**Background**

We supply garden machines to a large maker of outdoor equipment, who sells them under its own labels and reopens our price every year. It wants a robotic lawn mower with a charging dock for family gardens. The mower works alone inside a buried boundary wire and goes home to charge.

**Goals**

- Cut at least 200 mm wide, at a cutter speed of 2,900 rpm.
- Cutting height set by hand without tools, from 30 mm or lower to 55 mm or higher.
- Run 1.5 hours on a charge at an average draw of 57 W, from a 28 V battery.
- Drive at 0.25 m/s or faster, and climb a 20% slope.
- Dock unaided, and charge even when standing 5 mm off the dock's centre line.
- Notice obstacles from any side.
- Stop the cutter within two seconds when the stop control on top is pressed, or when the mower is lifted or tipped (IEC 60335-2-107).
- Settings on the machine and by phone.

**Constraints**

- Mower at most 660 x 450 x 300 mm and 12.5 kg, carried in one hand.
- Dock footprint at most 750 x 550 mm.
- Outdoors all season, IP44.
- The dock takes our existing mains charger (32 V, 1.8 A, 5.5 x 2.1 mm plug) and boundary wire of 2.7 mm outside diameter.
- 20,000 sets a year.
- Production cost of mower and dock at most 180 euros, without charger and wire.
- The maker has a press shop, machining, welding, injection moulding, a toolroom and assembly lines. Its suppliers cover castings, forgings, extrusions, rubber, springs, powder metal, circuit boards, motors and batteries.

# The design

## What the lawn asks

I plan on a mower of 10.93 kg, or 107 N, and a dock of 1.75 kg.

- **Slope:** 20% takes 107 x 0.196 = 21 N. I allow 15% of the weight, 16 N, for drag in grass. Each 190 mm wheel then needs 37 / 2 x 0.095 = 1.8 N m.
- **Stone:** both wheels at their 5 N m peak push with 2 x 5 / 0.095 = 105 N. The cutter's guard must take that.
- **Carrying:** 107 N on the handle; its bending and its screws have still to be worked out, with the jerk of lifting.
- **Energy:** 57 W x 1.5 h = 86 Wh.

## Fitting a cutter and two drives into 450 mm

| Choice | Taken | Rejected, and why |
|---|---|---|
| Cutter's place | 205 mm ahead of the axle | On the axle line: a 259 mm guard plus two drives of 168 mm makes 595 mm |
| Steering | Two driven rear wheels, two front casters | A steered axle needs another actuator and can't turn on the spot |
| Cutter | Disc with three swinging blades | A rigid steel bar, 240 x 40 x 2 mm, stores about 34 J at 2,900 rpm; a 2.5 g blade gives way |
| Bump sensing | Whole shell floats 8 mm each way | A nose bar misses side and rear contact |
| Height setting | Cutter unit moves | Moving the chassis needs linkages at four wheels |

The sealed chassis is a tub and a cover. It is shallow over the cutter and has a deep sump for drives and battery. An orange deck with lids sits on it, and the shell floats round the deck.

## What each axis needs and gets

| Axis | Needed | Available |
|---|---|---|
| Wheel | 1.8 N m on 20% | 2.5 rated, 5 peak, at 30 rpm through 120:1 |
| Disc | Average draw of the whole machine is 57 W | 0.2 N m x 304 rad/s = 61 W |
| Height knob | 15 N x 48 mm / 2π = 0.11 N m to hold the cutter | Detent, 6 to 12 N on 45° flanks at 37.5 mm: 0.22 to 0.45 N m |

**Wheels.** The two gearmotors lie in line, with 36 mm between them for their leads. Two 6001 bearings, 11 mm apart, carry each shaft. With all the weight on the rear wheels, the outer bearing sees 54 x 32 / 11 = 157 N, far below its static rating of about 2,400 N. A 3 mm cross pin joins the 8 mm motor shaft to the wheel shaft. At 5 N m each shear plane carries 5,000 / 8 = 625 N, against 3,160 N. A steel bush in the wheel takes the torque from two flats, so the nut clamps steel on steel.

**Cutter.** The motor drives the disc directly. Each blade pulls on its pivot with about 0.0025 x 0.103 x 304² = 24 N. Blade corners can reach 121.6 mm from the axis, and the guard's skirt stands 4 mm outside that. It reaches 8 mm below the blades at every height, with 8 mm comb slots for the grass, 13 at each end. If the stone's 105 N falls on the tip of a single tooth, 11 mm long and 12.5 x 3.7 mm at its root, it bends it with 105 x 11 / 28.5 = 41 MPa; PP-GF30 bears about 80 at room temperature; heat, the slots' corners and the blow itself are still to be tested.

**Height.** A six-start screw of 48 mm lead covers 25 to 65 mm in 300° of the knob. One start at the same 8 mm pitch would need five turns. So steep a thread may run back, so the detent holds each 5 mm step. Two 8 mm rods keep the unit from turning, and a bellows seals it to the tub.

## Stopping the blades

Each caster drops 10 mm when the nose is lifted, and lowers a magnet that a Hall sensor watches. The stop button has a magnet and sensor at each end, so a push anywhere works. Its latch shuts off all three motors, whose shorted windings brake them. A tilt sensor stops the cutter past 30°.

The shell stands on four sprung posts with ball heads. I estimate 5.8 N/mm sideways, still to be tested. A magnet under the nose tells the bump sensors the direction of a bump.

## Meeting the dock

The charging plates sit in the nose, 200 mm apart. They are 48 mm wide and the contacts 26 mm, so full contact survives 10 mm of sideways error. The plates are turned 15°, which makes 10 mm sideways into 2.7 mm lengthwise; the contact arms move 3 mm each way. The guide towers leave about 7 mm beside the shell. The loop wires run up a channel in the dock's back, past two split pegs, to terminals under a snap cover.

## Materials that suit 20,000 a year

The volume pays for moulds, and the cost aim makes moulding the rule. It also puts the shell, the mower's largest skin, in black PP; dearer ASA is kept for smaller visible parts.

| Pieces | Material and process | What that asks of the shape |
|---|---|---|
| Shell, dock plate, dock back, terminal cover, caster wheels | PP, moulded | Draft; 4° where mould halves shut on each other |
| Tub, battery lid, motor cup, guard, bellows ring, wheels | PP-GF30, moulded | Ribs, rounded inside corners |
| Cover | ABS, moulded | A flat bed to which the keypad sticks |
| Axle housings, caster forks, height nut, blade disc | PA6-GF30, moulded | Critical holes drilled or gripped by ribs |
| Deck, trim, frame, button, knob, wheel faces, rear plate, contact frames, contact arms | ASA, moulded | Pilot holes where screws bite |
| Lids | PC, moulded | Polished cavity |
| Height screw, post feet and heads | Acetal, moulded | Slides for the threads |
| Tyres; bellows, boots, sockets | TPE, overmoulded; EPDM, pressed | The EPDM parts must strip off their cores |
| Wheel shafts; cutter hub | Stainless 303; aluminium 6061, turned | Steps reached in two chuckings |
| Wheel bushes | Stainless, sintered | Straight walls along the pressing |
| Caster stems | Stainless 304, headed | Small head, rolled grooves |
| Blades, battery strap, charging plates, dock contacts | Stainless 420, stainless 304, brass, phosphor bronze; stamped | Flat strip; one bend in each dock contact |
| Springs | Stainless 304 wire | |
| Battery gasket | Foam, die cut | |

Bought in are the motors, bearings, seals, magnets, screws, switch, keypad, display and a 28 V, 5 Ah pack. Four circuit boards are made to our layout.

## Leads that move

The cutter's lead has a loop for 40 mm of travel. The charging leads have slack for the floating shell. The cover's leads reach with the cover raised 150 mm, and the battery is plugged in before it goes into its bay.

## Building and servicing

1. Fit casters and wheel drives to the tub.
2. Lower the cutter unit onto its rods; add bellows, ring, hub and guard from below.
3. Fit boards, height screw, sealing cord and cover, then the posts and the knob.
4. Screw on the deck with lids, frame and button.
5. Fit disc, wheels and battery, and press the shell onto its posts.
6. Close the dock's head with its back.

One screw frees a blade. The battery is reached through six lid screws and a strap, without opening the main seal.

## Check against the brief

| Target | Verdict |
|---|---|
| Cut 200 mm wide at 2,900 rpm | Speed met at 28 V only: the pack sinks to 21 V, so the motor must be wound for 2,900 rpm there. Width to be tested: the blades sweep 240 mm, and the guard's comb spans about 211 mm with its slots 9° apart, where 8° would give only about 195 mm. Grass beside it must spring up again behind the skirt |
| Height 30 to 55 mm, no tools | Met: 25 to 65 mm |
| 1.5 h at 57 W, 28 V | Met when new: 7 cells x 3.6 V x 5 Ah = 126 Wh, or 2.21 h; missed once the pack has aged below 68% of its capacity. Cells of 2 Ah in the same size would give 101 Wh, enough only down to 85%; those of 2.5 Ah make the pack dearer and the charge a quarter longer |
| 0.25 m/s | Met at 28 V: 0.298 m/s at 30 rpm. Missed at 21 V, with about 0.22 m/s: the gearmotors need a faster winding |
| 20% slope | Torque met; grip on wet grass to be tested |
| Dock unaided | To be tested |
| Charge 5 mm off line | Met when it stands straight: full contact to 10 mm. At 5 mm off, the arms' travel allows 0.9° askew; whether it docks that straight is to be tested |
| Obstacles from any side | To be tested |
| Cutter stops in 2 s | To be tested |
| Stops when lifted or tipped | Missed at the tail: when it is raised alone, the rear wheels rise about 170 mm before the tilt sensor acts |
| Settings on machine and by phone | Keypad, display and Wi-Fi fitted; to be tested |
| Mower 660 x 450 x 300 mm | Met: 592 x 403 x 258 mm |
| 12.5 kg, one hand | Mass met: 10.93 kg. Grip missed for a large hand, which is about 95 mm across and needs 30 mm of finger room: under the stop button it finds 70 mm and 20 mm. Before release the frame must become wider and 10 mm higher, with the button's stems and sensors further apart. How the deck's trough, the display board and the lids then fit round it has still to be worked out, and the grip to be tested |
| Dock 750 x 550 mm | Met: 669 x 486 mm with cover and wire tubes |
| Outdoors all season, IP44 | To be tested; the PP and PC outside must be grades stabilised against sunlight |
| Charger and wire | Met: 5.5 x 2.1 socket; wire channel and grips for 2.7 mm |
| 20,000 a year | Processes chosen for it; line rate to be tested |
| 180 euros | Not costed, which must be done before release; served by the PP shell, headed stems, sintered bushes and one gearmotor type |

These weak spots stay open:

- There is no tail lift sensor, which saves parts but leaves the miss above. It must be settled before approval: a lift sensor at the tail must stop the cutter when the rear wheels leave the ground. These can't drop as the casters do, so it needs a feeler of its own, to be tested in grass.
- At full speed the mower carries 0.49 J, and the shell's springs take about 0.19 J in 8 mm. The shell can reach its stop before the motors brake. To take it all, the springs need 13 mm, so the posts' travel and the gap round the deck must grow.
- There is no holding brake, so the mower may creep on a slope. On 20% each gearmotor must hold 21 / 2 x 0.095 = 1.0 N m unpowered; if its friction can't, it needs a brake.
- The dock's head drains through an open foot, so damp reaches its board. The board's supplier must varnish it after soldering, with the plugs masked.

None of the changes named above is in the model yet, the larger grip and the tail lift sensor included.

design.py (build123d, millimetres) builds the pieces and their assembly, and ends with product, the parts list, where each made piece names the folder of its shop programs. Its other words: bodies: what moves as one, the first standing still; joins: how the copies of a body hold; joints: a tree, each at 0 in the pose drawn; stops: copies that meet at the end of a range; couples: gears, screws, belts and cables; followers: pushed along until they touch; springs: their two ends; cables: drawn only; order: each copy with the way it comes from, and how far; show: about six seconds of the product at work; yearly: how many are made in a year; spec: the ratings, loads, sizes and flows of such a product; drives: what moves each axis. Part 1 of 4:

FILE: design.py
"""Robotic lawn mower with its charging dock. The nose points to -x; the origin lies on the floor under the rear axle."""
import math
from functools import cache
from itertools import accumulate

from build123d import *


ADD, CUT, KEEP = Mode.ADD, Mode.SUBTRACT, Mode.INTERSECT
SIDES = (-1, 1)  # left, right
DRAFT = 1
LEAN = math.tan(math.radians(DRAFT))
ROOT_R, RIB_R = 1.5, 0.8  # radii in the inside corners of mouldings: between walls, and at the foot of ribs and bosses
SHUT = 4  # the lean of edges at which the halves of a mould shut on each other
SHUT_LEAN = math.tan(math.radians(SHUT))

# Screws for plastic: clearance hole, pilot hole, boss
BIG_HOLE, BIG_PILOT, BIG_BOSS = 4.6, 3.1, 8.5  # 3.9 mm
SMALL_HOLE, SMALL_PILOT, SMALL_BOSS = 3.4, 2.3, 6.5  # 2.9 mm

# Wheels
GROUND = 10  # the dock's floor, on which the mower stands
WHEEL_R, WHEEL_W, WHEEL_Y = 95, 40, 146
AXLE_Z = GROUND + WHEEL_R
RIM_R, RING_R, TREAD_R, LUGS = 85, 76.5, 89.5, 22
WEB_Z, HUB_Z, HOOK_R = 24, (12, 26), 25
SEAT_D, FLATS, BUSH_HEX, BUSH_FLANGE = 10, 8.2, 17, (24, 2)  # the shaft's end and the steel bush in the hub
WHEEL_TURN, FACE_R = -82, 1

# Shell. Each row is one crease, from the nose round the right side.
SHELL_WALL, SKIRT_Z, FLOAT = 3, 47, 8
WAIST = [(-434, 0, 140), (-429, 62, 140), (-414, 106, 142), (-382, 131, 145), (-315, 150, 152), (-225, 163, 157), (-140, 166, 158), (-80, 167, 158), (-30, 168, 158), (35, 168, 158), (98, 163, 156), (128, 130, 158), (134, 84, 163), (141, 64, 166), (141, 0, 166)]
SHOULDER = [(-418, 0, 177), (-412, 58, 178), (-399, 96, 180), (-376, 113, 186), (-313, 124, 203), (-220, 137, 219), (-135, 150, 227), (-80, 157, 226), (-30, 159, 224), (28, 157, 221), (76, 144, 210), (106, 114, 203), (116, 82, 197), (123, 63, 201), (123, 0, 201)]
OPENING = [(-396, 0, 189), (-394, 40, 189), (-389, 64, 192), (-362, 79, 204), (-305, 98, 218), (-220, 117, 231), (-135, 130, 235), (-79, 136, 234), (-34, 109, 244), (25, 103, 242), (76, 97, 236), (96, 92, 220), (107, 78, 208), (114, 60, 208), (114, 0, 208)]
HULL_CORNERS = {0: (12, 13), 1: (12, 13), 2: (12, 13), 3: (12, 13), 4: (2, 7, 8, 10, 13), 5: (2, 7, 8, 10, 13), 6: (2, 7, 8, 10, 13), 7: (2, 7, 8, 10, 13)}
LIP_DEPTH = [8, 8, 9, 11, 14, 16, 17, 17, 20, 20, 20, 15, 13, 11, 11]
BUMPER = [(-448, 0, 92), (-440, 68, 92), (-425, 126, 92), (-407, 165, 93), (-384, 186, 96), (-349, 197, 104), (-290, 199, 113), (-200, 199, 130)]
BULGE = [(-443, 0, 134), (-435, 66, 134), (-420, 122, 135), (-402, 159, 137), (-381, 176, 140), (-349, 183, 147), (-290, 186, 156), (-200, 186, 170)]
BULGE_ROOT = [(-412, 0, 174), (-406, 54, 174), (-392, 90, 171), (-376, 104, 169), (-358, 112, 170), (-333, 119, 173), (-285, 130, 181), (-200, 141, 196)]
BULGE_FACETS = [((-276, 186, 158), (-252, 148, 180), (-215, 166, 142)), ((-248, 200, 123), (-215, 166, 142), (-213, 166, 100))]
STEP_ROWS = [(-275, 193, 102, 126), (-170, 191, 103, 124), (-100, 192, 103, 108)]  # x, half width, height at the edge and at the flank
ARCH_X, ARCH_Z, ARCH_OPEN_R = 2, 107, 94
ARCH_ROWS = [(124, 104, 106), (153, 121, 130), (187, 118, 121), (197, 101, 102), (199, 85, 85)]  # y, half length, height
TAIL_EDGE = [(84, 106), (150, 118), (180, 132), (215, 136)]  # y, z
POSTS = [(x, s * 118) for x in (-290, 62) for s in SIDES]
BALL_Z, BALL_R, BUMP_MAGNET = 192, 6, (-401, 0, 152)
CONTACT_AT, CONTACT_TURN, CONTACT_LEAN, CONTACT_SIZE, CONTACT_STUD = (-430, 100, 100), 15, 7, (48, 18), 14
PLATE_AT, PLATE_LEAN, PLATE_SIZE, PLATE_SCREW = (131, 0, 184), 27, (86, 32), 28

# Deck, lids and frame
DECK_WALL, DECK_FOOT, SILL_Z, WING_Z = 3, 172, 232, 222
DECK_PLAN = [(-385, 0), (-383, 34), (-379, 56), (-356, 69), (-302, 87), (-218, 106), (-134, 119), (-82, 123), (-38, 97), (24, 91), (72, 85), (90, 80), (99, 68), (103, 52), (104, 0)]
SILL = [(-400, 179), (-271, 217), (-141, SILL_Z), (-15, SILL_Z), (45, 229), (125, 219)]  # x, z of the face on which lids and frame lie
WING = [(-400, 176), (-271, 209), (-141, WING_Z), (-15, WING_Z), (45, 217), (125, 202)]
PLINTH, PLINTH_R = [(-400, 42), (-340, 66), (-260, 75), (-200, 76), (60, 76), (125, 68)], 40
WING_PADS = [[(-162, 80), (-162, 106), (-208, 98), (-208, 80)], [(-216, 80), (-216, 97), (-262, 89), (-262, 79)], [(-270, 78), (-270, 87), (-304, 80), (-304, 74)]]
CANOPY = [(-385, 48, 36, 197, 199), (-340, 62, 51, 217, 221), (-300, 68, 56, 230, 236), (-255, 71, 58, 240, 247), (-200, 73, 59, 248, 256), (-140, 73, 60, 253, 260), (-80, 73, 60, 255, 260), (-15, 73, 60, 256, 261), (50, 72, 58, 252, 257), (120, 69, 52, 241, 245)]  # x, half width at sill and crease, height of crease and crown
TRIM_WALL, TRUNNION_D = 2.5, 5.2
FRONT_HINGE, REAR_HINGE, LID_OPEN = (-333, 214), (-20, 253), (94, 107)
BADGE_HALF, BADGE_END, KNUCKLE_HALF, LID_GATES = 38, -306, 39, (-142, -9)
CATCHES, CATCH_GAP = [(-147, -65.5, 232.3), (-147, 65.5, 232.3), (94.5, 0, 224.4)], 2.3  # faces of the lids' magnets, and the way to the deck's
FRAME_X, FRAME_GATE, FRAME_R = (-136, -14.5), -38, 1.2
STOP_X, STOP_SIZE, STOP_FLOOR, STOP_TRAVEL = -83, (36, 104), 246, 4
STOP_STEM, STOP_SEAT, STOP_FOOT, STOP_SENSOR = 42, 258, 232.5, 36.5  # y of its stems, their spring seats and ends, y of the sensors
GRIP_HALF, TROUGH, TROUGH_Z = 35, (-126, -38, 50.5), 223  # the frame's bridge is the carrying handle; the deck's trough for the fingers: x, x, half width
FRAME_SCREWS = [(x, s * 59) for x in (-120, -44) for s in SIDES]
NOSE_SCREWS, NOSE_SEAT = [(-320, s * 18) for s in SIDES], 202
DECK_SCREWS = [(x, s * y) for x, y in ((-335, 85), (80, 92)) for s in SIDES]
RAIN, RAIN_RIM = [(-68, 89), (-58, 89)], (12, 1.3, 1)  # the rim round the electrodes: across, wall, height
BADGE = (-340, -318, 35, 0.4)  # the recess on the nose trim: x, x, half width, depth

# Chassis
TUB_WALL, RIM_Z, FLOOR_Z, SUMP_Z, SUMP_X = 4, 140, 100, 72, -62
TUB_PLAN = [(-408, 94, 26), (-345, 94, 20), (-320, 104, 20), (114, 104, 22)]
POST_SCREW = 19
FOOT_SCREWS = [(x + s * POST_SCREW, y) for x, y in POSTS for s in SIDES]
COVER_SCREWS = [(x, s * y) for x, y in ((-416, 35), (-120, 116), (124, 40)) for s in SIDES]
COVER_WALL, DOME_Z, TOWER_TOP, CONSOLE_Z = 3.5, 160, 209, 219
TUB_R, COVER_R = (ROOT_R, 2.5), (1.8, 3.5)  # radii of inside corners, and of the edges behind them
DRIVE_Y, DRIVE_D, DRIVE_SCREW = 116, 42, 23
BAY, BATTERY = (28, 102, 82.5, 124), (72, 136, 45)  # x, x, half width, roof; the pack holds 7 x 2 cells of size 18650 and their board
PAD, PAD_ROOM = (12, 100, 3), 2  # the foam on the battery, and what it is squeezed to
BAY_X, BATTERY_Z = (BAY[0] + BAY[1]) / 2, BAY[3] - PAD_ROOM - BATTERY[2]
STRAP_SKEW, STRAP_Y = 25, 75  # the strap lies askew, and leaves room for fingers at the plug
STRAP_SCREWS = [(BAY_X - s * STRAP_SKEW, s * STRAP_Y) for s in SIDES]
LID_SCREWS = [(13, 0), (109, 0), *[(x, s * 92.5) for x in (36, 92) for s in SIDES]]
SWITCH_AT, SWITCH_PANEL = (30, -58), 2.4  # beside the keypad, under the rear lid
BAY_SOCKET, VENT_AT = (74, 75), (-20, -72)
LEAD_SOCKETS = [(-356.5, 77.5), (-20, 72)]  # for the charging plates, and for the rain sensor
CASTERS, CASTER_R, TRAIL, CASTER_DROP, BRACKET_Z = [(-355, s * 112) for s in SIDES], 35, 20, 10, 124.5

# Boards: middle of the underside, size, screw holes
BOARD_T = 1.6
MAIN_AT, MAIN_SIZE, MAIN_HOLES = (-11, 0, 136), (134, 160), [(57, 0), *[(x, s * y) for x, y in ((-61, 74), (-61, 15), (61, 74)) for s in SIDES]]
SENSOR_AT, SENSOR_SIZE, SENSOR_HOLES = (-373, 0, 133), (58, 176), [(x, s * y) for x, y in ((-18, 62), (22, 30)) for s in SIDES]
DISPLAY_AT, DISPLAY_SIZE, DISPLAY_HOLES = (-6, 0, 207.5), (172, 80), [(x, s * 34) for x in (-66, 78) for s in SIDES]
DOCK_BOARD_AT, DOCK_BOARD_SIZE, DOCK_BOARD_HOLES = (-521, 0, 66), (96, 66), [(s * 42, y) for y in (-27, 27) for s in SIDES]
LCD_X, LCD_SIZE, TAIL_X = 22, (30, 62), 57
KEYPAD, KEYPAD_Z = (2, 83, 45), CONSOLE_Z - 0.5  # x, x, half width
# The middles of their plugs
MAIN_PLUGS = {"sensor": (-60, -57), "left wheel": (-60, -32), "cutter": (-59, 0), "right wheel": (-60, 32), "charge": (-60, 57), "switch": (30, 64), "rain": (2, 31), "battery": (51, 44), "display": (58, -22)}
SENSOR_PLUG, DISPLAY_PLUG, KEYPAD_PLUG = (21, -50), (62, 22), (64, 0)
DOCK_PLUGS = {"supply": (28, -22), "contacts": (0, 6), "lamp": (-28, 6), "loop": (0, 24)}

# Cutter. Its heights are measured from the blades.
CUTTER_X, CUT_HEIGHT, CUT_RANGE = -205, 45, (25, 65)
CUTTER_Z = GROUND + CUT_HEIGHT
PIVOT_R, BLADE, BLADE_HOLE = 95, (35, 18, 0.6), 10
GUARD_R, GUARD_LOW = 129.5, -8  # its skirt reaches below the blades at every cutting height
COMB_SLOT, COMB_TOP, COMB_PITCH, COMB_SLOTS = 8, 3, 9, 13  # width, top, degrees apart, number at each end
BLADE_BEVEL, BLADE_BORE = 20, 6.3
CUP_R, CUP_Z, CUP_TOP, MOTOR_SCREW_R, GUARD_SCREW_R, NUT_SCREW_R, HUB_SCREW_R = 41, 19, 100, 19, 33, 46.5, 15
ROD_Y, ROD_Z, WELL_R, WELL_Z, LEAD_R = 54, 126, 67, 120, 36.2
BEAD_R, BEAD_ROOM, RING_SCREW_R, RING_SCREWS = 56, 2, 61.5, 6  # the bellows' sealing bead, what it is squeezed to, and the screws of its ring
CUTTER_LOWEST = GROUND + CUT_RANGE[0] + CUP_TOP
SCREW_D, SCREW_PITCH, SCREW_STARTS, SCREW_Z = 60, 8, 6, 146
THREAD_DEPTH, THREAD_FLAT = 2.4, 2.6  # right-handed, with flanks of 30 degrees
KNOB_R, KNOB_Z, DETENT_R, STEPS = 40, 214, 37.5, 9
DETENT_BALL, DETENT_OUT, DETENT_Z = 5, 1.4, KNOB_Z + 2  # the ball, how far it stands out, the plunger's face
KNOB_SWING = 360 * (CUT_RANGE[1] - CUT_RANGE[0]) / (SCREW_PITCH * SCREW_STARTS)

# Dock
DOCK_WALL, DOCK_X, DOCK_HALF, HEAD_X, LEDGE_Z = 3, (-542, 119), 234, -474, 35
SHOULDER_Z, HEAD_Z, DOCK_DRAFT, DOCK_SPRUE = 83, 141, 2, -260
LEDGE = [(HEAD_X - 4, 172), (-150, 180), (-120, 196), (-24, 196)]
TOWERS, TOWER_Z, TOWER_Y = [(-328, -238), (-120, -24)], 110, 210
PEGS = [(x, s * y, z) for x, y, z in ((-428, 208, LEDGE_Z), (66, 211, GROUND)) for s in SIDES]
TRACK_X, TRACK_Y, TRACK_PITCH = (-66, 110), (88, 192), 7
ARM_Y, ARM_Z, ARM_TRAVEL = (79, 121), (94, 102), 3
ARM_TAIL, STRIP_T, STRIP_Z = -508, 0.5, 95.7
BACK_SCREWS = [(-91, 58), (0, 109), (91, 58)]  # y, z
NICHE, LAMP, SOCKET_AT = (58, 124, 78, 26), (-501, 0), (91, 30)  # the niche: y, y, height, depth
CAP_Z, CAP_SIZE, CAP_HOOK = 100, (28, 19), 9  # the terminal cover: its middle, half its sides, the reach of its hooks
WINDOW = (13, 85.5, 98)  # to the loop terminals, wholly under that cover: half width, z, z
NICHE_SLANT, CHANNEL = (12, 15), (15, 0.8)  # the niche's slanted side; the wires' channel: half width, depth
PAD_T, LOOP_Y, LOOP_NOTCH = 1.2, 6, (4, 4.5)  # the loop wire's two ends run up over a pad, and under the cover by notches: width, depth
GRIP_Z, GRIP_D, GRIP_H, GRIP_SLOT = 52, 7, 4, 2.4  # split pegs, which grip a loop wire of 2.7 mm
LAP, LAP_INSET, LAP_WALL, LAP_SEAL = 9, 3.9, 2, (5, 1.5)  # the back's flange inside the head; the rubber channel on its edge: depth, wall
STAPLE_AT = (103, 0)


# ---------------------------------------------------------------- sketches that many pieces use

def outline(points, plane=Plane.XY, r=0):
    """A closed outline. A third number in a point rounds that corner; r rounds all others."""
    turn = sum(a[0] * b[1] - a[1] * b[0] for a, b in zip(points, [*points[1:], points[0]]))
    with BuildSketch(plane) as sketch:
        with BuildLine():
            Polyline(*[p[:2] for p in points[::1 if turn > 0 else -1]], close=True)
        make_face()
        for p in points:
            if radius := p[2] if len(p) > 2 else r:
                fillet(sketch.vertices().sort_by_distance((*p[:2], 0))[0], radius)
    return sketch.sketch.face()


def section(*points):
    """Half a section (radius, z), to be revolved about Z."""
    return outline(points, Plane.XZ)


def both(half):
    """A half outline on +y, and its mirror image."""
    return [*half, *[(p[0], -p[1], *p[2:]) for p in half[::-1] if p[1]]]


def across(half):
    """A half outline (y, z) on +y, and its mirror image."""
    return [*half, *[(-p[0], *p[1:]) for p in half[::-1] if p[0]]]


def level(z):
    return Plane.XY.offset(z)


def oblong(x0, x1, y0, y1, z, r=0):
    return outline([(x0, y0), (x1, y0), (x1, y1), (x0, y1)], level(z), r)


def side_view(points, y, r=0):
    """An outline (x, z) at y, facing -y."""
    return outline(points, Plane.XZ.offset(-y), r)


def end_view(points, x, r=0):
    """An outline (y, z) at x, facing +x."""
    return outline(points, Plane.YZ.offset(x), r)


def pin(d, z0, z1, draft=0.0, mode=ADD):
    """A round boss or hole at the current locations: d across at z0, narrowing toward z1 by its draft."""
    tip = d - 2 * abs(z1 - z0) * math.tan(math.radians(draft))
    plane = Plane((0, 0, z0), (1, 0, 0), (0, 0, z1 - z0))
    add(Solid.make_cone(d / 2, tip / 2, abs(z1 - z0), plane) if draft else Solid.make_cylinder(d / 2, abs(z1 - z0), plane), mode=mode)


def pilot(d, mouth, floor, mode=CUT):
    """The hole into which a screw cuts its thread; d is its size half way down."""
    pin(d + abs(floor - mouth) * LEAN * 0.6, mouth, floor, 0.6, mode)


def block(sketch, height, draft=DRAFT, mode=ADD):
    """An extrusion at the current locations, which narrows by its draft."""
    add(extrude(sketch, height, taper=draft, mode=Mode.PRIVATE), mode=mode)


def boss(d, hole, root, tip):
    """A screw boss from root to tip, with its pilot hole."""
    pin(d + 2 * abs(tip - root) * LEAN * 0.6, root, tip, 0.6)
    pilot(hole, tip, root + math.copysign(1, tip - root))


def creases(part, inside, where=lambda middle: True):
    """A part's inside corners, or else its outside edges; where picks them by their middles."""
    sides, found = {}, []
    for face in part.faces():
        for edge in face.edges():
            sides.setdefault(edge, []).append(face)
    for edge, faces in sides.items():
        if len(faces) == 2 and where(middle := edge @ 0.5):
            turn = faces[0].normal_at(middle).cross(faces[1].normal_at(middle)).dot(edge % 0.5)
            if (-turn if inside else turn) > 0.5:
                found.append(edge)
    return found


def on_level(*levels):
    return lambda middle: any(abs(middle.Z - z) < 0.01 for z in levels)


def tube(outside, inside, length):
    with BuildPart() as part:
        pin(outside, 0, length)
        pin(inside, 0, length, mode=CUT)
    return part.part


def turned(*points):
    with BuildPart() as part:
        revolve(section(*points), Axis.Z)
    return part.part


def on_floor(points, z=0):
    return [(x, y, z) for x, y in points]


def polar(r, angle):
    return r * math.cos(math.radians(angle)), r * math.sin(math.radians(angle))


# ---------------------------------------------------------------- sculpted bodies

def hoop(points, steps, breaks, corners):
    """A crease right round the body, from its right half: smooth but for its corners. One that doesn't end on the centre plane is closed by a line."""
    ring = [Vector(p.X, -p.Y, p.Z) for p in points[:0:-1]] + points
    run = [-s for s in steps[:0:-1]] + steps
    middle, shut = len(points) - 1, abs(points[-1].Y) < 1e-6
    chord = lambda i, j: (ring[j] - ring[i]) / (run[j] - run[i])

    def way(i, inward):
        if i in (0, 2 * middle) or abs(i - middle) in corners:
            return Vector(0, chord(i, i + inward).Y, 0) if shut and i in (0, 2 * middle) else chord(i, i + inward)
        return (chord(i - 1, i) + chord(i, i + 1)) / 2

    stops = sorted({0, 2 * middle, *(middle + s * c for c in breaks for s in SIDES)})
    edges = [Edge.make_spline(ring[a:b + 1], [way(a, 1), way(b, -1)], parameters=run[a:b + 1], scale=False) for a, b in zip(stops, stops[1:])]
    return Wire(edges if shut else [*edges, Edge.make_line(ring[-1], ring[0])])


def inset(rows, wall):
    """The rows of a sculpted body, moved inward by the wall. The first and the last stay flat."""
    rows, moved = [[Vector(p) for p in row] for row in rows], []
    for i, row in enumerate(rows):
        moved.append([])
        for j, p in enumerate(row):
            along = sum(((row[k + 1] - row[k]).normalized() for k in (j - 1, j) if 0 <= k < len(row) - 1), Vector())
            along = Vector(0, along.Y, 0) if abs(p.Y) < 1e-6 else along
            a, b = [along.cross(rows[k + 1][j] - rows[k][j]).normalized() for k in (max(i - 1, 0), min(i, len(rows) - 2))]
            shift = (a + b) * (wall / (1 + a.dot(b)))
            moved[i].append(p + (Vector(shift.X, shift.Y, 0) if i in (0, len(rows) - 1) else shift))
    return moved


def dropped(row, z, lean):
    """A row carried to the level z, outward by lean for each millimetre that it falls."""
    flat = [Vector(*tuple(p)[:2], z) for p in row]
    inner = inset([flat, [p + Vector(0, 0, 1) for p in flat]], 1)[0]
    return [p + (p - q) * lean * (Vector(top).Z - z) for p, q, top in zip(flat, inner, row)]


def sculpt(rows, blends, corners=None):
    """A solid lofted from crease to crease, each rounded over its blend. corners: for a row, the points at which it turns sharply."""
    rows, corners = [[Vector(p) for p in row] for row in rows], corners or {}
    steps = [0, *accumulate(sum((row[j + 1] - row[j]).length for row in rows) / len(rows) for j in range(len(rows[0]) - 1))]
    ring = lambda row, i: hoop(row, steps, {c for some in corners.values() for c in some}, corners.get(i, ()))
    toward = lambda row, other, by: [p + (q - p) * min(by / (q - p).length, 0.45) for p, q in zip(row, other)]
    last = first = ring(rows[0], 0)
    faces = []
    for i, blend in enumerate((*blends, 0), 1):
        before, after = (toward(rows[i], rows[i + s], blend) if blend else rows[i] for s in SIDES)
        start = ring(before, i)
        faces += Shell.make_loft([last, start], ruled=True).faces()
        last = ring(after, i) if blend else start
        if blend:
            faces += Shell.make_loft([start, ring([(a + p * 2 + b) / 4 for a, p, b in zip(before, rows[i], after)], i), last]).faces()
    return Solid(Shell([*faces, Face(first), Face(last)]))


# ---------------------------------------------------------------- floating shell

def hull(wall):
    """The upper body, with the lip round the deck's opening. With a wall: the room inside, which rises through the opening."""
    flank = [(Vector(a) + Vector(b)) / 2 for a, b in zip(WAIST, SHOULDER)]
    flank = [p * 2 - q if p.X < 120 else p for p, q in zip(flank, inset([WAIST, flank, SHOULDER], 2.5)[1])]
    rows = inset([dropped(WAIST, 35 - wall, 0.03), WAIST, flank, SHOULDER, OPENING, dropped(OPENING, 165, -0.1)], wall)
    if not wall:
        return sculpt(rows, (8, 30, 4, 0), HULL_CORNERS)
    lip = [p + (q - p) * ((p.Z - top[2] + depth) / (p.Z - q.Z)) for p, q, top, depth in zip(rows[4], rows[5], OPENING, LIP_DEPTH)]
    past = [Vector(q.X, q.Y, p.Z) for p, q in zip(lip, dropped([(p.X, p.Y, 0) for p in lip], 7, 1))]
    return sculpt([*rows[:5], lip, past, dropped(past, 280, 0.02)], (7, 30, 3, 0, 0, 0), HULL_CORNERS)


def bulge(wall):
    """The bumper, and the two faceted cheeks over the casters."""
    top = [(0.7 * x - 90, 0.6 * y, 160) for x, y, z in BULGE_ROOT]
    with BuildPart() as part:
        add(sculpt(inset([dropped(BUMPER, 33 - wall, 0.03), BUMPER, BULGE, BULGE_ROOT, top], wall), (10, 5 - wall / 3, 0)))
        for facet in BULGE_FACETS:
            for s in SIDES:
                a, b, c = (Vector(x, s * y, z) for x, y, z in facet)
                normal = (b - a).cross(c - a).normalized()
                split(bisect_by=Plane(a, z_dir=normal if normal.X > 0 else -normal).offset(-wall), keep=Keep.BOTTOM)
    return part.part


def arch(wall, side):
    """A wheel arch. It is drawn lying down, and leans in for draft."""
    rows = [[*[(-high * math.cos(t), long * math.sin(t), y) for t in map(math.radians, (0, 22, 44, 66, 86))], (30, long + 1.3, y), (78 + wall, long + 3, y)] for y, long, high in ARCH_ROWS]
    return Plane((ARCH_X, 0, ARCH_Z - 6), (0, side * 0.03, -1), (0, side, 0.03)) * sculpt(inset(rows, wall), (8, 4, 8))


@cache
def shell_body(wall=0):
    with BuildPart() as body:
        add(hull(wall))
        add(bulge(wall))
        loft([end_view(across([(w - wall + 2.2, 31 - wall), (w - wall, edge - 0.6 * wall, 4 - wall), (158, flank - 1.2 * wall)]), x) for x, w, edge, flank in STEP_ROWS])
        for s in SIDES:
            add(arch(wall, s))
    return body.part


def contact_plane(side):
    """The seat of a charging plate: x along the bumper, z out of it."""
    x, y, z = CONTACT_AT
    return Pos(x, side * y, z) * Rot(0, 0, -side * CONTACT_TURN) * Rot(0, CONTACT_LEAN, 0) * Plane((0, 0, 0), (0, -1, 0), (-1, 0, 0)).location


def plate_plane():
    """The seat of the rear plate: x across the tail, z out of it."""
    return Pos(PLATE_AT) * Rot(0, -PLATE_LEAN, 0) * Plane.YZ.location


def shell_openings():
    """The two wheel openings, and all below the tail's lower edge."""
    x, z = polar(ARCH_OPEN_R, SHUT)
    foot = x + (z + 80) * SHUT_LEAN
    with BuildPart() as openings:
        extrude(end_view(across([(300, 20), (300, TAIL_EDGE[-1][1]), *TAIL_EDGE[::-1]]), 60), 200)
        with BuildSketch(Plane.XZ.offset(140)) as opening:
            with BuildLine(Pos(ARCH_X, ARCH_Z)):
                ThreePointArc((x, z), (0, ARCH_OPEN_R), (-x, z))
                Polyline((-x, z), (-foot, -80), (foot, -80), (x, z))
            make_face()
        extrude(amount=160)
        extrude(opening.sketch.moved(Pos(0, 440, 0)), 160)
    return openings.part


@cache
def shell_room():
    """What the shell leaves free: its inside, the wheel openings and all below its lower edge."""
    with BuildPart() as room:
        add(shell_body(SHELL_WALL))
        with Locations(on_floor(POSTS, BALL_Z)):  # tubes for the post sockets
            add(revolve(section((8, -7), (10.2, -7), (10.7, 45), (6.4, 45), (6.8, 8), (7.85, 8)), Axis.Z, mode=Mode.PRIVATE), mode=CUT)
        with Locations(BUMP_MAGNET):
            pin(7.6, 35, 3, 0.6, CUT)
            pin(SMALL_PILOT + 0.1, 2, 29, 0.6)
        for s in SIDES:
            with Locations(contact_plane(s) * Pos(0, 0, -2.5)):  # flat inside, for the nuts
                block(outline([(-19, -6), (19, -6), (18, 44), (-18, 44)]), 4, -10, CUT)
            with Locations((0, s * PLATE_SCREW, 0)):  # behind the rear plate's bosses
                block(oblong(119.7, 140, -6, 6, 177.5), 26, -0.6, CUT)
        extrude(oblong(-500, 200, -250, 250, SKIRT_Z), -40)
        add(shell_openings())
    return room.part


def plate_face(grow=0.0):
    w, h = (v / 2 + grow for v in PLATE_SIZE)
    return plate_plane() * oblong(-w, w, -h, h, 0, 2.5 + grow)


@cache
def shell_pockets():
    """The seats and holes of the two charging plates and of the rear plate, which side cores form."""
    w, h = (v / 2 + 3.6 for v in CONTACT_SIZE)
    with BuildPart() as front:
        for s in SIDES:
            seat = contact_plane(s) * oblong(-w, w, -h, h, 0, 5)
            loft([seat, Pos(-60, 0, 0) * contact_plane(s) * oblong(-w - 2, w + 2, -h - 2, h + 2, 0, 7)])
            with Locations([Plane.YZ.shift_origin((0, *tuple((contact_plane(s) * Pos(k * CONTACT_STUD, 0, -1.2)).position)[1:])) for k in SIDES]):
                pin(4.4, -440, CONTACT_AT[0] + 9)
    with BuildPart() as rear:
        loft([plate_face(0.5), Pos(60, 0, 0) * plate_face(2)])
        for s in SIDES:
            y = s * PLATE_SCREW
            block(end_view([(y - 3.6, 180), (y + 3.6, 180), (y + 3.6, 195), (y - 3.6, 195)], 122, 2), 14, -1)
            with Locations(Plane.YZ.shift_origin((0, y, PLATE_AT[2]))):
                pin(SMALL_HOLE, 123, 119)
    return front.part, rear.part


def make_shell():
    with BuildPart() as shell:
        add(shell_body())
        add(shell_room(), mode=CUT)
        add(list(shell_pockets()), mode=CUT)
    return shell.part


def make_rear_plate():
    with BuildPart() as plate:
        loft([plate_face(), Pos(3, 0, 0) * plate_face(-0.2)])
        extrude(Pos(2.3, 0, 0) * plate_face(-2), 1, dir=(1, 0, 0), mode=CUT)
        with Locations([Plane.YZ.shift_origin((0, s * PLATE_SCREW, PLATE_AT[2])) for s in SIDES]):
            add(Plane.XY.offset(122) * Solid.make_cone(2.9, 3.1, 12) - Plane((0, 0, PLATE_AT[0] + 1), z_dir=(0, math.sin(math.radians(PLATE_LEAN)), math.cos(math.radians(PLATE_LEAN)))) * Solid.make_cylinder(9, 9))
            pilot(SMALL_PILOT, 122, 130.2)
    return plate.part


@cache
def make_contact_frame():
    w, h = (v / 2 for v in CONTACT_SIZE)
    with BuildPart() as frame:
        block(oblong(-w - 3, w + 3, -h - 3, h + 3, 0, 5), 2.5, 5)
        extrude(oblong(-w - 0.25, w + 0.25, -h - 0.25, h + 0.25, 1.5, 2.75), 1, mode=CUT)
        with GridLocations(2 * CONTACT_STUD, 0, 2, 1):
            pin(SMALL_HOLE, 0, 2, mode=CUT)
    return frame.part


@cache
def make_charging_plate():
    with BuildPart() as plate:
        with BuildSketch():
            RectangleRounded(*CONTACT_SIZE, 2.5)
            with GridLocations(2 * CONTACT_STUD, 0, 2, 1):
                Circle(1.5, mode=CUT)
        extrude(amount=1)
    return plate.part


# ---------------------------------------------------------------- posts that carry the shell

POST_Z, POST_SPRING = RIM_Z + COVER_WALL, (17, 2.5, 28)  # outside, wire, length
SPRING_SEAT, BOOT_HIGH, BOOT_FOLDS = 7, 35.5, (9, 11.2)
SPIGOT_R, SPIGOT_THROW, SPIGOT_HIGH = 6.15, 0.4, 3.2
POST_SEAT = POST_Z + SPRING_SEAT + POST_SPRING[2] - BALL_Z


def spigot(z, way=1):
    """A round thread on the seat at z, whose pitch is the spring's wire. The closed end coil is screwed under it, and wedged on the seat."""
    with BuildSketch(level(z)) as lobe:
        with Locations((-SPIGOT_THROW, 0)):
            Circle(SPIGOT_R)
    thread = Solid.extrude_linear_with_rotation(lobe.sketch.face(), (0, 0, z), (0, 0, SPIGOT_HIGH), 360 * SPIGOT_HIGH / POST_SPRING[1])
    return thread.rotate(Axis((0, 0, z), (1, 0, 0)), 90 - 90 * way)


@cache
def make_post_foot():
    with BuildPart() as foot:
        with BuildSketch():
            SlotCenterToCenter(2 * POST_SCREW, 11)
            Circle(12)
        extrude(amount=3)
        seat = SPRING_SEAT
        revolve(section((0, 3), (8, 3), (8, seat - 1.9), (10, seat - 1.9), (10, seat), (5.6, seat), (5.6, seat + SPIGOT_HIGH), (5, seat + 6.5), (0, seat + 6.5)), Axis.Z)
        add(spigot(seat))
        revolve(section((0, 0), (5.4, 0), (5.3, seat - 2.5), (3.6, seat - 2.3), (3.4, seat + 4), (0, seat + 4)), Axis.Z, mode=CUT)
        with GridLocations(2 * POST_SCREW, 0, 2, 1):
            pin(BIG_HOLE, 0, 3, mode=CUT)
    return foot.part


@cache
def make_post_spring():
    outside, wire, length = POST_SPRING
    with BuildPart() as spring:
        add(tube(outside, outside - 2 * wire, length))
        add([spigot(0), spigot(length, -1)], mode=CUT)  # the room between its coils, in which the threads run
    return spring.part


@cache
def make_post_head():
    """The ball's centre is the origin. It is screwed into the spring, as is the foot."""
    seat = POST_SEAT
    with BuildPart() as head:
        revolve(section((0, seat - 6.5), (5, seat - 6.5), (5.6, seat - SPIGOT_HIGH), (5.6, seat), (10, seat), (10, seat + 2), (7.2, seat + 2), (4.5, seat + 3.4), (3.6, -3), (0, -3)), Axis.Z)
        add(spigot(seat, -1))
        Sphere(BALL_R)
        revolve(section((0, seat - 6.5), (3.3, seat - 6.5), (3.2, seat), (2.3, seat + 3), (2.1, 3), (0, 3)), Axis.Z, mode=CUT)
    return head.part


def convolutions(r0, r1, z0, z1, folds, wall):
    """The inner and the outer zigzag of a bellows."""
    line = [((r0, r1)[k % 2], z0 + (z1 - z0) * k / (2 * folds)) for k in range(2 * folds + 1)]
    shift = wall * math.hypot(r1 - r0, (z1 - z0) / (2 * folds)) / ((z1 - z0) / (2 * folds))
    return line, [(r + shift, z) for r, z in line]


@cache
def make_post_boot():
    """Its cuffs are stretched by 6% over the flanges of foot and head, and keep grass out of the spring."""
    top = BOOT_HIGH
    inner, outer = convolutions(*BOOT_FOLDS, 6, top - 5.5, 4, 1)
    with BuildPart() as boot:
        revolve(section((7.55, 0), (11.6, 0), (11.6, 4.8), *outer, (11.6, top - 4.3), (11.6, top), (7.55, top), (7.55, top - 1.5), (9.45, top - 1.5), (9.45, top - 3.5), (BOOT_FOLDS[0], top - 3.7),
                        *inner[::-1], (BOOT_FOLDS[0], 4.2), (9.45, 4), (9.45, 2.1), (7.55, 2.1)), Axis.Z)
    return boot.part


@cache
def make_post_socket():
    """It is 0.5 a side too large for its tube, which squeezes its throat shut under the ball; the ball wedges it tighter still when the shell is pulled."""
    with BuildPart() as socket:
        revolve(section((0, 8), (7.4, 8), (8.35, 6.5), (8.5, -7), (6.4, -7), (BALL_R - 0.8, -4.4), (BALL_R - 0.8, 0), (0, 0)), Axis.Z)
        Sphere(BALL_R, mode=CUT)
    return socket.part


# ---------------------------------------------------------------- deck, lids, frame and stop button

def under(curve, lift=0.0):
    """All that lies under a side profile of two arcs and a flat."""
    points = [(x, z + lift) for x, z in curve]
    with BuildPart() as part:
        with BuildSketch(Plane.XZ):
            with BuildLine():
                ThreePointArc(*points[:3])
                Line(*points[2:4])
                ThreePointArc(*points[3:])
                Polyline(points[5], (points[5][0], 150), (points[0][0], 150), points[0])
            make_face()
        extrude(amount=140, both=True)
    return part.part


def wing_pads():
    with BuildPart() as pads:
        for s in SIDES:
            for pad in WING_PADS:
                loft([outline([(x, s * y) for x, y in pad], level(z), 2) for z in (180, 230)])
        add(under(WING, 1.5), mode=KEEP)
    return pads.part


def deck_wall(wall):
    """All within the deck's outline. With a wall: the room inside, which is rounded into the roof."""
    plan = [(x, y, WING_Z) for x, y in DECK_PLAN]
    rows, corners = [dropped(plan, z, 0.02) for z in (DECK_FOOT - wall, 245)], dict.fromkeys(range(4), (2, 7, 8))
    if not wall:
        return sculpt(rows, (), corners)
    sill, wing = under(SILL, -wall), under(WING, -wall)
    roof = lambda k, p: (wing if 2 < k < 12 else sill).find_intersection_points(Axis((p.X, 0, 0), (0, 0, 1)))[-1][0].Z
    eaves = lambda foot, top, lift: [p + (q - p) * ((roof(k, (p + q) / 2) + lift - p.Z) / (q.Z - p.Z)) for k, (p, q) in enumerate(zip(foot, top))]
    outer, inner = inset(rows, wall), inset(rows, 2 * wall)
    return sculpt([outer[0], eaves(*outer, -0.9), eaves(*inner, 0.7), inner[1]], (ROOT_R, 0), corners)


@cache
def deck_body(wall=0):
    with BuildPart() as plinth:
        loft([outline(both([(x, y - wall + out, PLINTH_R * (0 < k < len(PLINTH) - 1)) for k, (x, y) in enumerate(PLINTH)]), level(z)) for z, out in ((160, 14), (240, -2))])
        add(under(SILL, -wall), mode=KEEP)
        if wall:
            fillet(creases(plinth.part, False, lambda p: p.Z > DECK_FOOT and abs(p.Y) > 50 and p.X < SILL[-1][0] - 1), ROOT_R)
    with BuildPart() as body:
        add(under(WING, -wall))
        add(plinth.part)
        if not wall:
            fillet(creases(body.part, True, lambda p: abs(p.Y) > 50 and p.Z > DECK_FOOT), ROOT_R)
            add(wing_pads())
        for s in SIDES:  # the buttress beside the frame
            loft([side_view([(x0, 218 - wall), (x1, z - 1.1 * wall), (x2, 218 - wall)], s * y) for y, x0, x1, x2, z in ((70, -156, -140, -70, 231.5), (116, -134, -128, -112, 221))])
        add(deck_wall(wall), mode=KEEP)
    return body.part


def trough(wall):
    """Room for the fingers under the handle."""
    x0, x1, half = TROUGH
    with BuildPart() as room:
        block(oblong(x0 - wall, x1 + wall, -half - wall, half + wall, TROUGH_Z - wall, 4 + wall), 20, -3)
        fillet(creases(room.part, False, on_level(TROUGH_Z - wall)), ROOT_R + wall)
    return room.part


def rain_rim():
    across, wall, high = RAIN_RIM
    with BuildPart() as rim:
        for d, draft, mode in ((across, 10, ADD), (across - 2 * wall, -10, CUT)):
            with BuildSketch(level(WING_Z)):
                with Locations((Vector(RAIN[0]) + Vector(RAIN[1])) / 2):
                    SlotCenterToCenter(RAIN[1][0] - RAIN[0][0], d)
            extrude(amount=high, taper=draft, mode=mode)
    return rim.part


def trunnions(hinge, y0, y1):
    """A lid's two pivots."""
    return [Solid.make_cylinder(TRUNNION_D / 2, y1 - y0, Plane((hinge[0], s * y0, hinge[1]), z_dir=(0, s, 0))) for s in SIDES]


def cradles(hinge, y0, y1):
    """Two slots, open below, in which a lid's pivots turn."""
    (x, z), r = hinge, TRUNNION_D / 2 + 0.2
    slot = [(x - r - 0.5, z - 35), (x + r + 0.5, z - 35), (x + r, z + r, r - 0.2), (x - r, z + r, r - 0.2)]
    return [extrude(side_view(slot, y), y1 - y0, mode=Mode.PRIVATE) for y in (y1, -y0)]


def keypad_plan(z, grow=0.0):
    return oblong(KEYPAD[0] - grow, KEYPAD[1] + grow, -KEYPAD[2] - grow, KEYPAD[2] + grow, z, 5 + grow)


@cache
def deck_forms():
    """The deck's skin, and the room under it."""
    with BuildPart() as fittings:
        for (x, z), y in ((FRONT_HINGE, BADGE_HALF - 2.6), (REAR_HINGE, KNUCKLE_HALF + 3.6)):  # pedestals under the lids' pivots
            with Locations(on_floor([(x, -y), (x, y)])):
                block(oblong(-1.8, 1.8, -2, 2, z - TRUNNION_D / 2 - 0.2), -22, -0.6)
        with Locations([Pos(x, y) * Rot(0, 0, 180 * (y < 0)) for x, y in DECK_SCREWS]):  # ears
            block(oblong(-6, 6, -15, 5.5, DECK_FOOT, 4), DECK_WALL)
        add(rain_rim())
    with BuildPart() as openings:
        with Locations(on_floor(DECK_SCREWS)):
            pin(BIG_HOLE, DECK_FOOT, DECK_FOOT + DECK_WALL)
        with Locations(on_floor(NOSE_SCREWS)):
            pin(10, NOSE_SEAT, 250, -DRAFT)
            pin(SMALL_HOLE, NOSE_SEAT + 1, NOSE_SEAT - DECK_WALL - 1)
        with Locations((CUTTER_X, 0, 0)):
            pin(2 * KNOB_R + 7, KNOB_Z - 2, 250, -3)
        block(keypad_plan(CONSOLE_Z - 1, -2.6), 20, -3)  # the console's window
        with Locations(on_floor(FRAME_SCREWS, SILL_Z) + on_floor(RAIN, WING_Z)):
            pin(SMALL_HOLE, -DECK_WALL, 10)
        add(trough(0))
        with Locations((STOP_X, 0, 0)), GridLocations(0, 2 * STOP_STEM, 1, 2):  # the button's magnets dip in here, and the trough drains
            pin(14, TROUGH_Z - DECK_WALL - 1, TROUGH_Z + 1, -3)
        with Locations((*SWITCH_AT, 0)):  # the main switch's window
            block(oblong(-12.5, 12.5, -9.5, 9.5, CONSOLE_Z, 3), 20, -3)
    with BuildPart() as skin:
        add(deck_body())
        add(fittings.part)
        add(openings.part, mode=CUT)
    with BuildPart() as room:
        add(deck_body(DECK_WALL))
        block(keypad_plan(KEYPAD_Z + 1.1), 20, -DRAFT, CUT)  # a rim over the keypad's edge
        add(trough(DECK_WALL), mode=CUT)
        with Locations((CUTTER_X, 0, 0)):  # the wall of the knob's well
            pin(2 * (KNOB_R + DECK_WALL) + 6.4, KNOB_Z - 1.5, 250, -3, CUT)
        fillet(creases(room.part, False, lambda p: abs(p.Y) < 60 and p.Z > KNOB_Z and p.X < KEYPAD[1] + 2), ROOT_R)
        with Locations(CATCHES), Locations((0, 0, -CATCH_GAP)):  # pockets under the skin for the magnets
            pin(11.6, 2, -3.2, DRAFT, CUT)
            pin(8.2, -3.2, 0)
        with Locations(on_floor(NOSE_SCREWS)):
            pin(2 * DECK_WALL + 9.4, NOSE_SEAT - DECK_WALL, 250, -DRAFT, CUT)
    return skin.part, room.part


def hollow(forms):
    with BuildPart() as piece:
        add(forms[0])
        add(forms[1], mode=CUT)
    return piece.part


def make_deck():
    return hollow(deck_forms())


@cache
def canopy(wall=0):
    """The crowned body from which nose trim, lids and frame are cut."""
    sections = []
    for x, sill, crease, z, crown in CANOPY:
        down = wall * (1.08 if x < -280 else 1)
        band = z - 1.2 * (sill - crease)
        with BuildSketch(Plane.YZ.offset(x)) as cut:
            with BuildLine():
                side = [(crease - 0.55 * wall, z - down), (sill - wall, band - 0.4 * down), (sill - wall + 2, band - 30 - wall)]
                Polyline(*side, *[(-y, h) for y, h in side[::-1]])
                ThreePointArc(side[0], (0, crown - down), (-side[0][0], side[0][1]))
            make_face()
            fillet(cut.vertices().sort_by(Axis.Y)[2:], 5 - wall)
        sections.append(cut.sketch.face())
    with BuildPart() as body:
        loft(sections)
    return body.part


def nose_block(wall):
    with BuildPart() as block:
        loft([outline(both([(x + 1.25 * wall, y - wall * (y > 30)) for x, y in front] + [(-342 - wall - back, half - 1.2 * wall)]), level(z)) for z, front, half, back in ((180, [(-380, 0), (-378, 32), (-370, 54)], 74, -0.6), (222, [(-352, 0), (-351, 22), (-349, 33)], 35, 0.2))])
        extrude(oblong(-346, BADGE_END - wall + 1, wall - BADGE_HALF - 0.5, BADGE_HALF + 0.5 - wall, 181), 60, taper=DRAFT)
    return block.part


@cache
def nose_forms():
    with BuildPart() as dimple:
        block(oblong(-351.5, -346.5, -20, 20, 211, 2.4), 12, -25)
        add(Pos(0, 0, -0.9) * canopy(), mode=CUT)
    with BuildPart() as badge:
        x0, x1, half, deep = BADGE
        loft([oblong(x0 + ahead, x1 + k, -half - k, half + k, z, 4) for z, ahead, k in ((214, 6, 0), (236, -16, 0.4))])  # its front wall leans with the slope
        add(Pos(0, 0, -deep) * canopy(), mode=CUT)
    with BuildPart() as skin:
        add(nose_block(0))
        add(canopy(), mode=KEEP)
        add([dimple.part, badge.part], mode=CUT)
    with BuildPart() as room:
        add(nose_block(TRIM_WALL))
        add(canopy(TRIM_WALL), mode=KEEP)
        add(under(SILL, 0.2))
        add(cradles(FRONT_HINGE, BADGE_HALF - 6, BADGE_HALF + 2))
        with Locations([(-375, (k - 5.5) * 4.6, 0) for k in range(12)]):  # drain slots
            block(oblong(-4, 4, -0.8, 0.8, 186), 6, 2)
        with Locations(on_floor(NOSE_SCREWS)):
            pin(SMALL_BOSS + 0.6, 232, NOSE_SEAT, 0.6, CUT)
            pilot(SMALL_PILOT, NOSE_SEAT - 1, NOSE_SEAT + 21, ADD)
    return skin.part, room.part


def make_nose_trim():
    return hollow(nose_forms())


def scoop(wall):
    """The finger lift on the front lid's rear edge."""
    return [end_view(across([(half + 4 - wall, z - 14 - wall), (half - 0.8 * wall, z - wall)]), x) for x, half, z in ((-186, 21, 255.5), (-130, 27, 266))]


def gate_land(x):
    """A small flat on the rim, where the gate is cut off."""
    return extrude(oblong(x - 3.2, x + 3.2, 71.5, 73.7, SILL_Z - 3), 5.2, mode=Mode.PRIVATE)


def magnet_tubes(places):
    """They hang from a lid's roof, each with a magnet in its mouth."""
    return [Pos(place) * turned((4.1, -3), (5.6, -3), (6.1, 40), (2.9, 40), (3.4, 3), (4.1, 3)) for place in places]


def front_notch(grow=0.0):
    """The room for the nose trim in the front lid, from the pivots up."""
    half = BADGE_HALF + 1 + grow
    return extrude(oblong(-360, BADGE_END + 1.2 + grow, -half, half, FRONT_HINGE[1]), 40, taper=-SHUT, mode=Mode.PRIVATE)


def front_pivots():
    return trunnions(FRONT_HINGE, BADGE_HALF - 4.5, BADGE_HALF + 4)


@cache
def front_lid_forms():
    x, z = FRONT_HINGE
    with BuildPart() as skin:
        add(canopy())
        loft(scoop(0))
        extrude(side_view([(x + 13, 195), (FRAME_X[0] - 0.4, 195), (FRAME_X[0] - 2.4, 270), (x - 5, 270), (x - 6.5, z - 4)], 90), 180, mode=KEEP)
        add(front_notch(), mode=CUT)
        extrude(oblong(-360, BADGE_END, -BADGE_HALF - 1, BADGE_HALF + 1, z), -20, mode=CUT)
        add([gate_land(LID_GATES[0]), *front_pivots()])
    with BuildPart() as room:
        add(canopy(TRIM_WALL))
        loft(scoop(TRIM_WALL))
        add(magnet_tubes(CATCHES[:2]), mode=CUT)
        add(under(SILL, 0.15))
        for s in SIDES:  # lugs that carry the pivots
            block(oblong(x - 8, x + 12, s * (BADGE_HALF - 1), s * (BADGE_HALF + 4.2), z), 20, -DRAFT, CUT)
        add(front_pivots(), mode=CUT)
    return skin.part, room.part


def make_front_lid():
    return hollow(front_lid_forms())


def rear_block(wall):
    with BuildPart() as part:
        loft([outline(both([(FRAME_X[1] + 1 + front - wall, 90), (x - 38 - wall, 90), (x - wall * k, 51 - 0.4 * wall), (x + 2 - wall * k, 0)]), level(z)) for z, front, x, k in ((205, 0, 105, 1), (233 - wall / 3, 0.5, 103.5, 1), (270, 1.2, 72, 1.4))], ruled=True)
    return part.part


def rear_pivots():
    return trunnions(REAR_HINGE, KNUCKLE_HALF - 2.4, KNUCKLE_HALF + 6)


@cache
def rear_lid_forms():
    x, z = REAR_HINGE
    with BuildPart() as knuckle:
        extrude(side_view([(x - 6, z), (x + 12, z), (x + 12, z + 5.6), (x - 5.8, z + 5.6, 5)], 50), 100)
        block(oblong(x - 9, x + 15, -KNUCKLE_HALF, KNUCKLE_HALF, z - 1), 10, mode=KEEP)
    with BuildPart() as skin:
        add(canopy())
        add(rear_block(0), mode=KEEP)
        add([knuckle.part, gate_land(LID_GATES[1]), *rear_pivots()])
    with BuildPart() as room:
        add(canopy(TRIM_WALL))
        add(rear_block(TRIM_WALL), mode=KEEP)
        add(magnet_tubes(CATCHES[2:]), mode=CUT)
        add(under(SILL, 0.15))
        block(oblong(x - 9, x + 16, -KNUCKLE_HALF + 0.1, KNUCKLE_HALF - 0.1, z), 12, -DRAFT, CUT)
        block(oblong(x - 3.4, x + 18, 2.5 - KNUCKLE_HALF, KNUCKLE_HALF - 2.5, z - 1), 3.8, 12)
        block(oblong(x + 9, x + 18, 2.7 - KNUCKLE_HALF, KNUCKLE_HALF - 2.7, z - 1), 4.9, 3)
        add(rear_pivots(), mode=CUT)
    return skin.part, room.part


def make_rear_lid():
    return hollow(rear_lid_forms())


@cache
def frame_forms():
    long, wide = (v / 2 + 1 for v in STOP_SIZE)
    front, rear = STOP_X - long - 3.7, STOP_X + long + 3.7
    guide, bridge = STOP_SEAT - STOP_TRAVEL - 0.5, STOP_FLOOR - TRIM_WALL
    windows = lambda w: [[(-145, 29 + w), (-128 - w, 29 + w, 0.8 * w), (-128 - w, 47 + w, w), (front + w, 47 + w)], [(rear - w, KNUCKLE_HALF - 0.3 + w), (0, KNUCKLE_HALF - 0.3 + w)]]
    with BuildPart() as skin:
        add(canopy())
        x, z = REAR_HINGE
        extrude(side_view([(FRAME_X[0] - 0.4, 220), (FRAME_X[1] + 0.4, 220), (FRAME_X[1] - 0.2, z + 2), (x - 6, z + 14), (FRAME_X[0] + 0.5, z + 14)], 90), 180, mode=KEEP)
        add(gate_land(FRAME_GATE))
        for window in windows(0):
            block(outline(both(window), level(220)), 50, -DRAFT, CUT)
        fillet(creases(skin.part, True, lambda p: abs(p.Y) < wide), FRAME_R)
        with Locations((STOP_X, 0, 0)):
            block(oblong(-long, long, -wide, wide, STOP_FLOOR, 4), 20, -DRAFT, CUT)
            fillet(creases(skin.part, True, on_level(STOP_FLOOR)), FRAME_R)
            pin(5, STOP_FLOOR + 1, STOP_FLOOR - 3, mode=CUT)  # drain
            with GridLocations(0, 2 * STOP_STEM, 1, 2):  # guides of the button's stems
                pin(10.2, STOP_FLOOR, guide, DRAFT)
    with BuildPart() as room:
        add(canopy(TRIM_WALL))
        for window in windows(TRIM_WALL):
            block(outline(both(window), level(221)), 50, -0.6, CUT)
        with Locations((STOP_X, 0, 0)):
            block(oblong(-long - 3, long + 3, -wide - 2.2, wide + 2.2, bridge, 3), 20, -DRAFT, CUT)
            fillet(creases(room.part, False, lambda p: FRAME_X[0] - 4 < p.X < FRAME_X[1] and abs(p.Y) < wide + 5 and p.Z > bridge + 7), FRAME_R)
            with GridLocations(0, 2 * STOP_STEM, 1, 2):  # the guides' bores flare, so that either end of the button sinks by itself
                pin(12.2, bridge + 0.5, STOP_FOOT, DRAFT, CUT)
                fillet(creases(room.part, False, lambda p: on_level(bridge)(p) and abs(p.X - STOP_X) < long + 1.5), RIB_R)
                pin(7.05, guide, STOP_FOOT - 1, -DRAFT)
        extrude(end_view(across([(GRIP_HALF + 0.5, SILL_Z - 1), (GRIP_HALF, bridge, 4)]), front - 0.1), rear - front + 0.2)  # the way under the handle
        with Locations(on_floor(FRAME_SCREWS)):
            pin(SMALL_BOSS + 0.6, 260, SILL_Z - 1, 0.6, CUT)
            pilot(SMALL_PILOT, SILL_Z - 1, SILL_Z + 19, ADD)
        add(cradles(REAR_HINGE, KNUCKLE_HALF - 1, KNUCKLE_HALF + 7))
        extrude(oblong(-150, 0, -90, 90, SILL_Z), -30)
    return skin.part, room.part


def make_centre_frame():
    return hollow(frame_forms())


def button_body(wall):
    long, wide = (v / 2 - wall for v in STOP_SIZE)
    with BuildPart() as body:
        with BuildSketch(Plane.YZ):
            with BuildLine():
                ThreePointArc((-43, 265.5 - wall), (0, 268 - wall), (43, 265.5 - wall))
                Polyline((43, 265.5 - wall), (55, 259 - wall), (55, 240), (-55, 240), (-55, 259 - wall), (-43, 265.5 - wall))
            make_face()
        extrude(amount=25, both=True)
        block(oblong(-long, long, -wide, wide, STOP_FLOOR + STOP_TRAVEL, 4 - wall), 20, 2, KEEP)
    return body.part

def make_stop_button():
    with BuildPart() as button:
        add(button_body(0))
        fillet([e for e in button.edges() if e.center().Z > 259 and abs(e.center().X) > 17], 1.5)
        add(button_body(2.2), mode=CUT)
        with GridLocations(0, 2 * STOP_STEM, 1, 2):  # guide stems and spring seats
            block(oblong(-6.5, 6.5, -0.8, 0.8, 264.5), STOP_SEAT - 264.5)
            pin(6.9, 264, STOP_FOOT, 0.55)
            pin(SMALL_PILOT + 0.25, STOP_FOOT, 261.2, 0.52, CUT)
    return button.part


STOP_SPRING = (12, 0.8, STOP_SEAT - STOP_FLOOR)  # outside, wire, fitted length


def make_stop_spring():
    return tube(STOP_SPRING[0], STOP_SPRING[0] - 2 * STOP_SPRING[1], STOP_SPRING[2])


# ---------------------------------------------------------------- dock

DOCK_LEAN = math.tan(math.radians(DOCK_DRAFT))
BACK_X = DOCK_X[0] + DOCK_WALL  # inner face of the head's back


def head_section(x, wall=0.0):
    """The head across X: two rounded shoulders and the hump between them."""
    side = lambda z: DOCK_HALF - z * DOCK_LEAN - wall
    z, top = SHOULDER_Z - wall, HEAD_Z - wall
    return end_view(across([(side(wall), wall), (side(z), z, 34 - wall), (141 - 0.72 * wall, z, 2 + wall), (122 - 0.72 * wall, top, 24 - wall)]), x)


@cache
def dock_floor(wall=0):
    """The plate with its ledges and towers. With a wall: the room under them."""
    x0, x1 = HEAD_X - 2 + wall, DOCK_X[1] - wall
    with BuildPart() as body:
        extrude(side_view([(x0, -2), (x1 + 4, -2), (x1 + 4, 2.5 - 1.2 * wall), (x1 - 9, GROUND - wall), (x0 + 0.3, GROUND - wall)], 240), 480)
        for s in SIDES:
            ledge = [(x0, LEDGE[0][1] + wall), *[(x, y + wall) for x, y in LEDGE[1:3]], (LEDGE[3][0] - wall, LEDGE[3][1] + wall), (LEDGE[3][0] - wall, 250), (x0, 250)]
            loft([outline([(x + k * (1 if x == x0 else -1 if i in (3, 4) else 0), s * (y + k)) for i, (x, y) in enumerate(ledge)], level(z)) for z, k in ((2, 0), (LEDGE_Z - wall, 1.2))])
            for a, b in TOWERS:
                loft([outline([(a + k + wall, s * (y + wall), 7 - wall), (b - k - wall - 1.5, s * (y + wall), 7 - wall), (b - k - wall - 1.5, s * 250), (a + k + wall, s * 250)], level(z)) for z, k, y in ((20, 0, TOWER_Y - 3), (TOWER_Z - wall, 3.5, TOWER_Y))])
        block(outline(both([(DOCK_X[0] - 9, DOCK_HALF - wall), (x1, DOCK_HALF - wall, 28 - wall)]), level(-wall / 3)), 120, DOCK_DRAFT, KEEP)
        fillet([e for e in body.edges() if abs(e.center().Z - TOWER_Z + wall) < 0.01], 4 - wall)
    return body.part


@cache
def head_room():
    """The inside of the head, with the guides of the contact arms. It is open at the back."""
    with BuildPart() as room:
        loft([head_section(DOCK_X[0] - 1, DOCK_WALL - 0.4), head_section(HEAD_X - 2, DOCK_WALL + 0.5)])
        extrude(side_view([(HEAD_X - DOCK_WALL, 0), (HEAD_X + 9, 0), (HEAD_X + 9, 150), (HEAD_X - DOCK_WALL - 150 * DOCK_LEAN, 150)], 240), 480, mode=CUT)
        for s in SIDES:
            guide = lambda g, x: end_view([(s * (y + g * a), z + g * b) for y, a, z, b in ((ARM_Y[0], -1, ARM_Z[0], -1), (ARM_Y[1], 1, ARM_Z[0], -1), (ARM_Y[1], 1, ARM_Z[1], 1), (ARM_Y[0], -1, ARM_Z[1], 1))], x)
            loft([guide(3.1, HEAD_X), guide(2.7, ARM_TAIL + 4 + ARM_TRAVEL)], mode=CUT)
            loft([guide(0.2, HEAD_X - 2), guide(0.55, ARM_TAIL)])
        with Locations([Plane.YZ.shift_origin((0, y, z)) for y, z in BACK_SCREWS]):
            pin(BIG_BOSS + 0.4, HEAD_X, HEAD_X - 20, 0.6, CUT)
            pilot(BIG_PILOT, HEAD_X - 21, HEAD_X - 6.2, ADD)
        block(end_view([(NICHE[0] - 3.2, -1), (NICHE[1] + 3.2, -1), (NICHE[1] + 3.2, 5), (NICHE[0] - 3.2, 5)], DOCK_X[0] - 1), NICHE[3] + 4.5, 0.6)
    return room.part


@cache
def dock_forms():
    with BuildPart() as head:
        extrude(head_section(DOCK_X[0]), 100)
        extrude(side_view([(HEAD_X - 150 * DOCK_LEAN, 150), (HEAD_X - LEDGE_Z * DOCK_LEAN, LEDGE_Z - 0.5, 20), (HEAD_X + 24, LEDGE_Z - 0.5), (HEAD_X + 24, -1), (-400, -1), (-400, 150)], 240), 480, mode=CUT)
        loft([outline(both([(HEAD_X - z * DOCK_LEAN + 0.01, LEDGE[0][1] + 0.2 + z / 30), (-400, LEDGE[0][1] + 0.2 + z / 30)]), level(z)) for z in (5, 60)], mode=CUT)
    with BuildPart() as skin:
        add(dock_floor())
        add(head.part)
        with Locations([(DOCK_X[0] + 9, s * (DOCK_HALF + 2.5), 0) for s in SIDES]):  # tubes that take the loop wire's ends
            pin(12.5, 0, 38, DRAFT)
            pin(6, 0, 38, -0.6, CUT)
        with Locations(PEGS):  # for the ground screws
            pin(26, -4, 3, -3, CUT)
            pin(14.5, -3, -7.5, mode=CUT)
        extrude(outline([(-505, -170), (-517, -194), (-520, -184), (-536, -184), (-536, -160), (-520, -160), (-517, -150)], level(SHOULDER_Z - 0.5)), 1.2)  # arrow for the way of the loop
        with Locations((*STAPLE_AT, 0)):  # for the peg that holds the loop wire
            pin(4.2, 0, GROUND, -4, CUT)
        with Locations((*LAMP, 0)):
            pin(6.4, HEAD_Z + 1, HEAD_Z - 4, mode=CUT)
        with Locations([(x, s * sum(TRACK_Y) / 2, 0) for x in range(*TRACK_X, TRACK_PITCH) for s in SIDES]):  # grooves of the wheel tracks
            half = (TRACK_Y[1] - TRACK_Y[0]) / 2
            block(oblong(-1.5, 1.5, -half, half, GROUND - 1.2), 1.3, 0, CUT)
    with BuildPart() as room:
        add(dock_floor(DOCK_WALL))
        with Locations(PEGS):
            pin(31, -7, 3, -3, CUT)
        for s in SIDES:  # under the blend of ledge and head
            rows = ((-1, -2.2, 18), (31.8, -1.8, 15), (35, -1.76, 7), (38.5, -1.7, 2.6), (43.5, -1.65, -0.6))
            loft([oblong(HEAD_X + x0, HEAD_X + x1, s * (LEDGE[0][1] + 3.2 + z / 30), s * (DOCK_HALF - 3.3 - z * DOCK_LEAN), z) for z, x0, x1 in rows], ruled=True)
        with Locations([(0, y, 0) for y in (-160, -112, -56, 0, 56, 112, 160)]):  # ribs under the floor
            block(oblong(HEAD_X, DOCK_X[1], -0.9, 0.9, -0.5), 8.5, -DRAFT, CUT)
        with Locations((DOCK_SPRUE, 0, 0)):  # the melt enters here
            pin(4.4, -0.5, 8, -DRAFT, CUT)
        with Locations([(x, 0, 0) for x in (-400, -330, -260, -190, -120, -50, 0, 50)]):
            block(oblong(-0.9, 0.9, -160, 160, -0.5), 8.5, -DRAFT, CUT)
    return skin.part, room.part


def make_dock_plate():
    with BuildPart() as plate:
        add(hollow(dock_forms()))
        add(head_room(), mode=CUT)
    return plate.part


def from_back(points):
    """Places on the head's back, from (y, z); their z runs along x."""
    return [Plane.YZ.shift_origin((0, y, z)) for y, z in points]
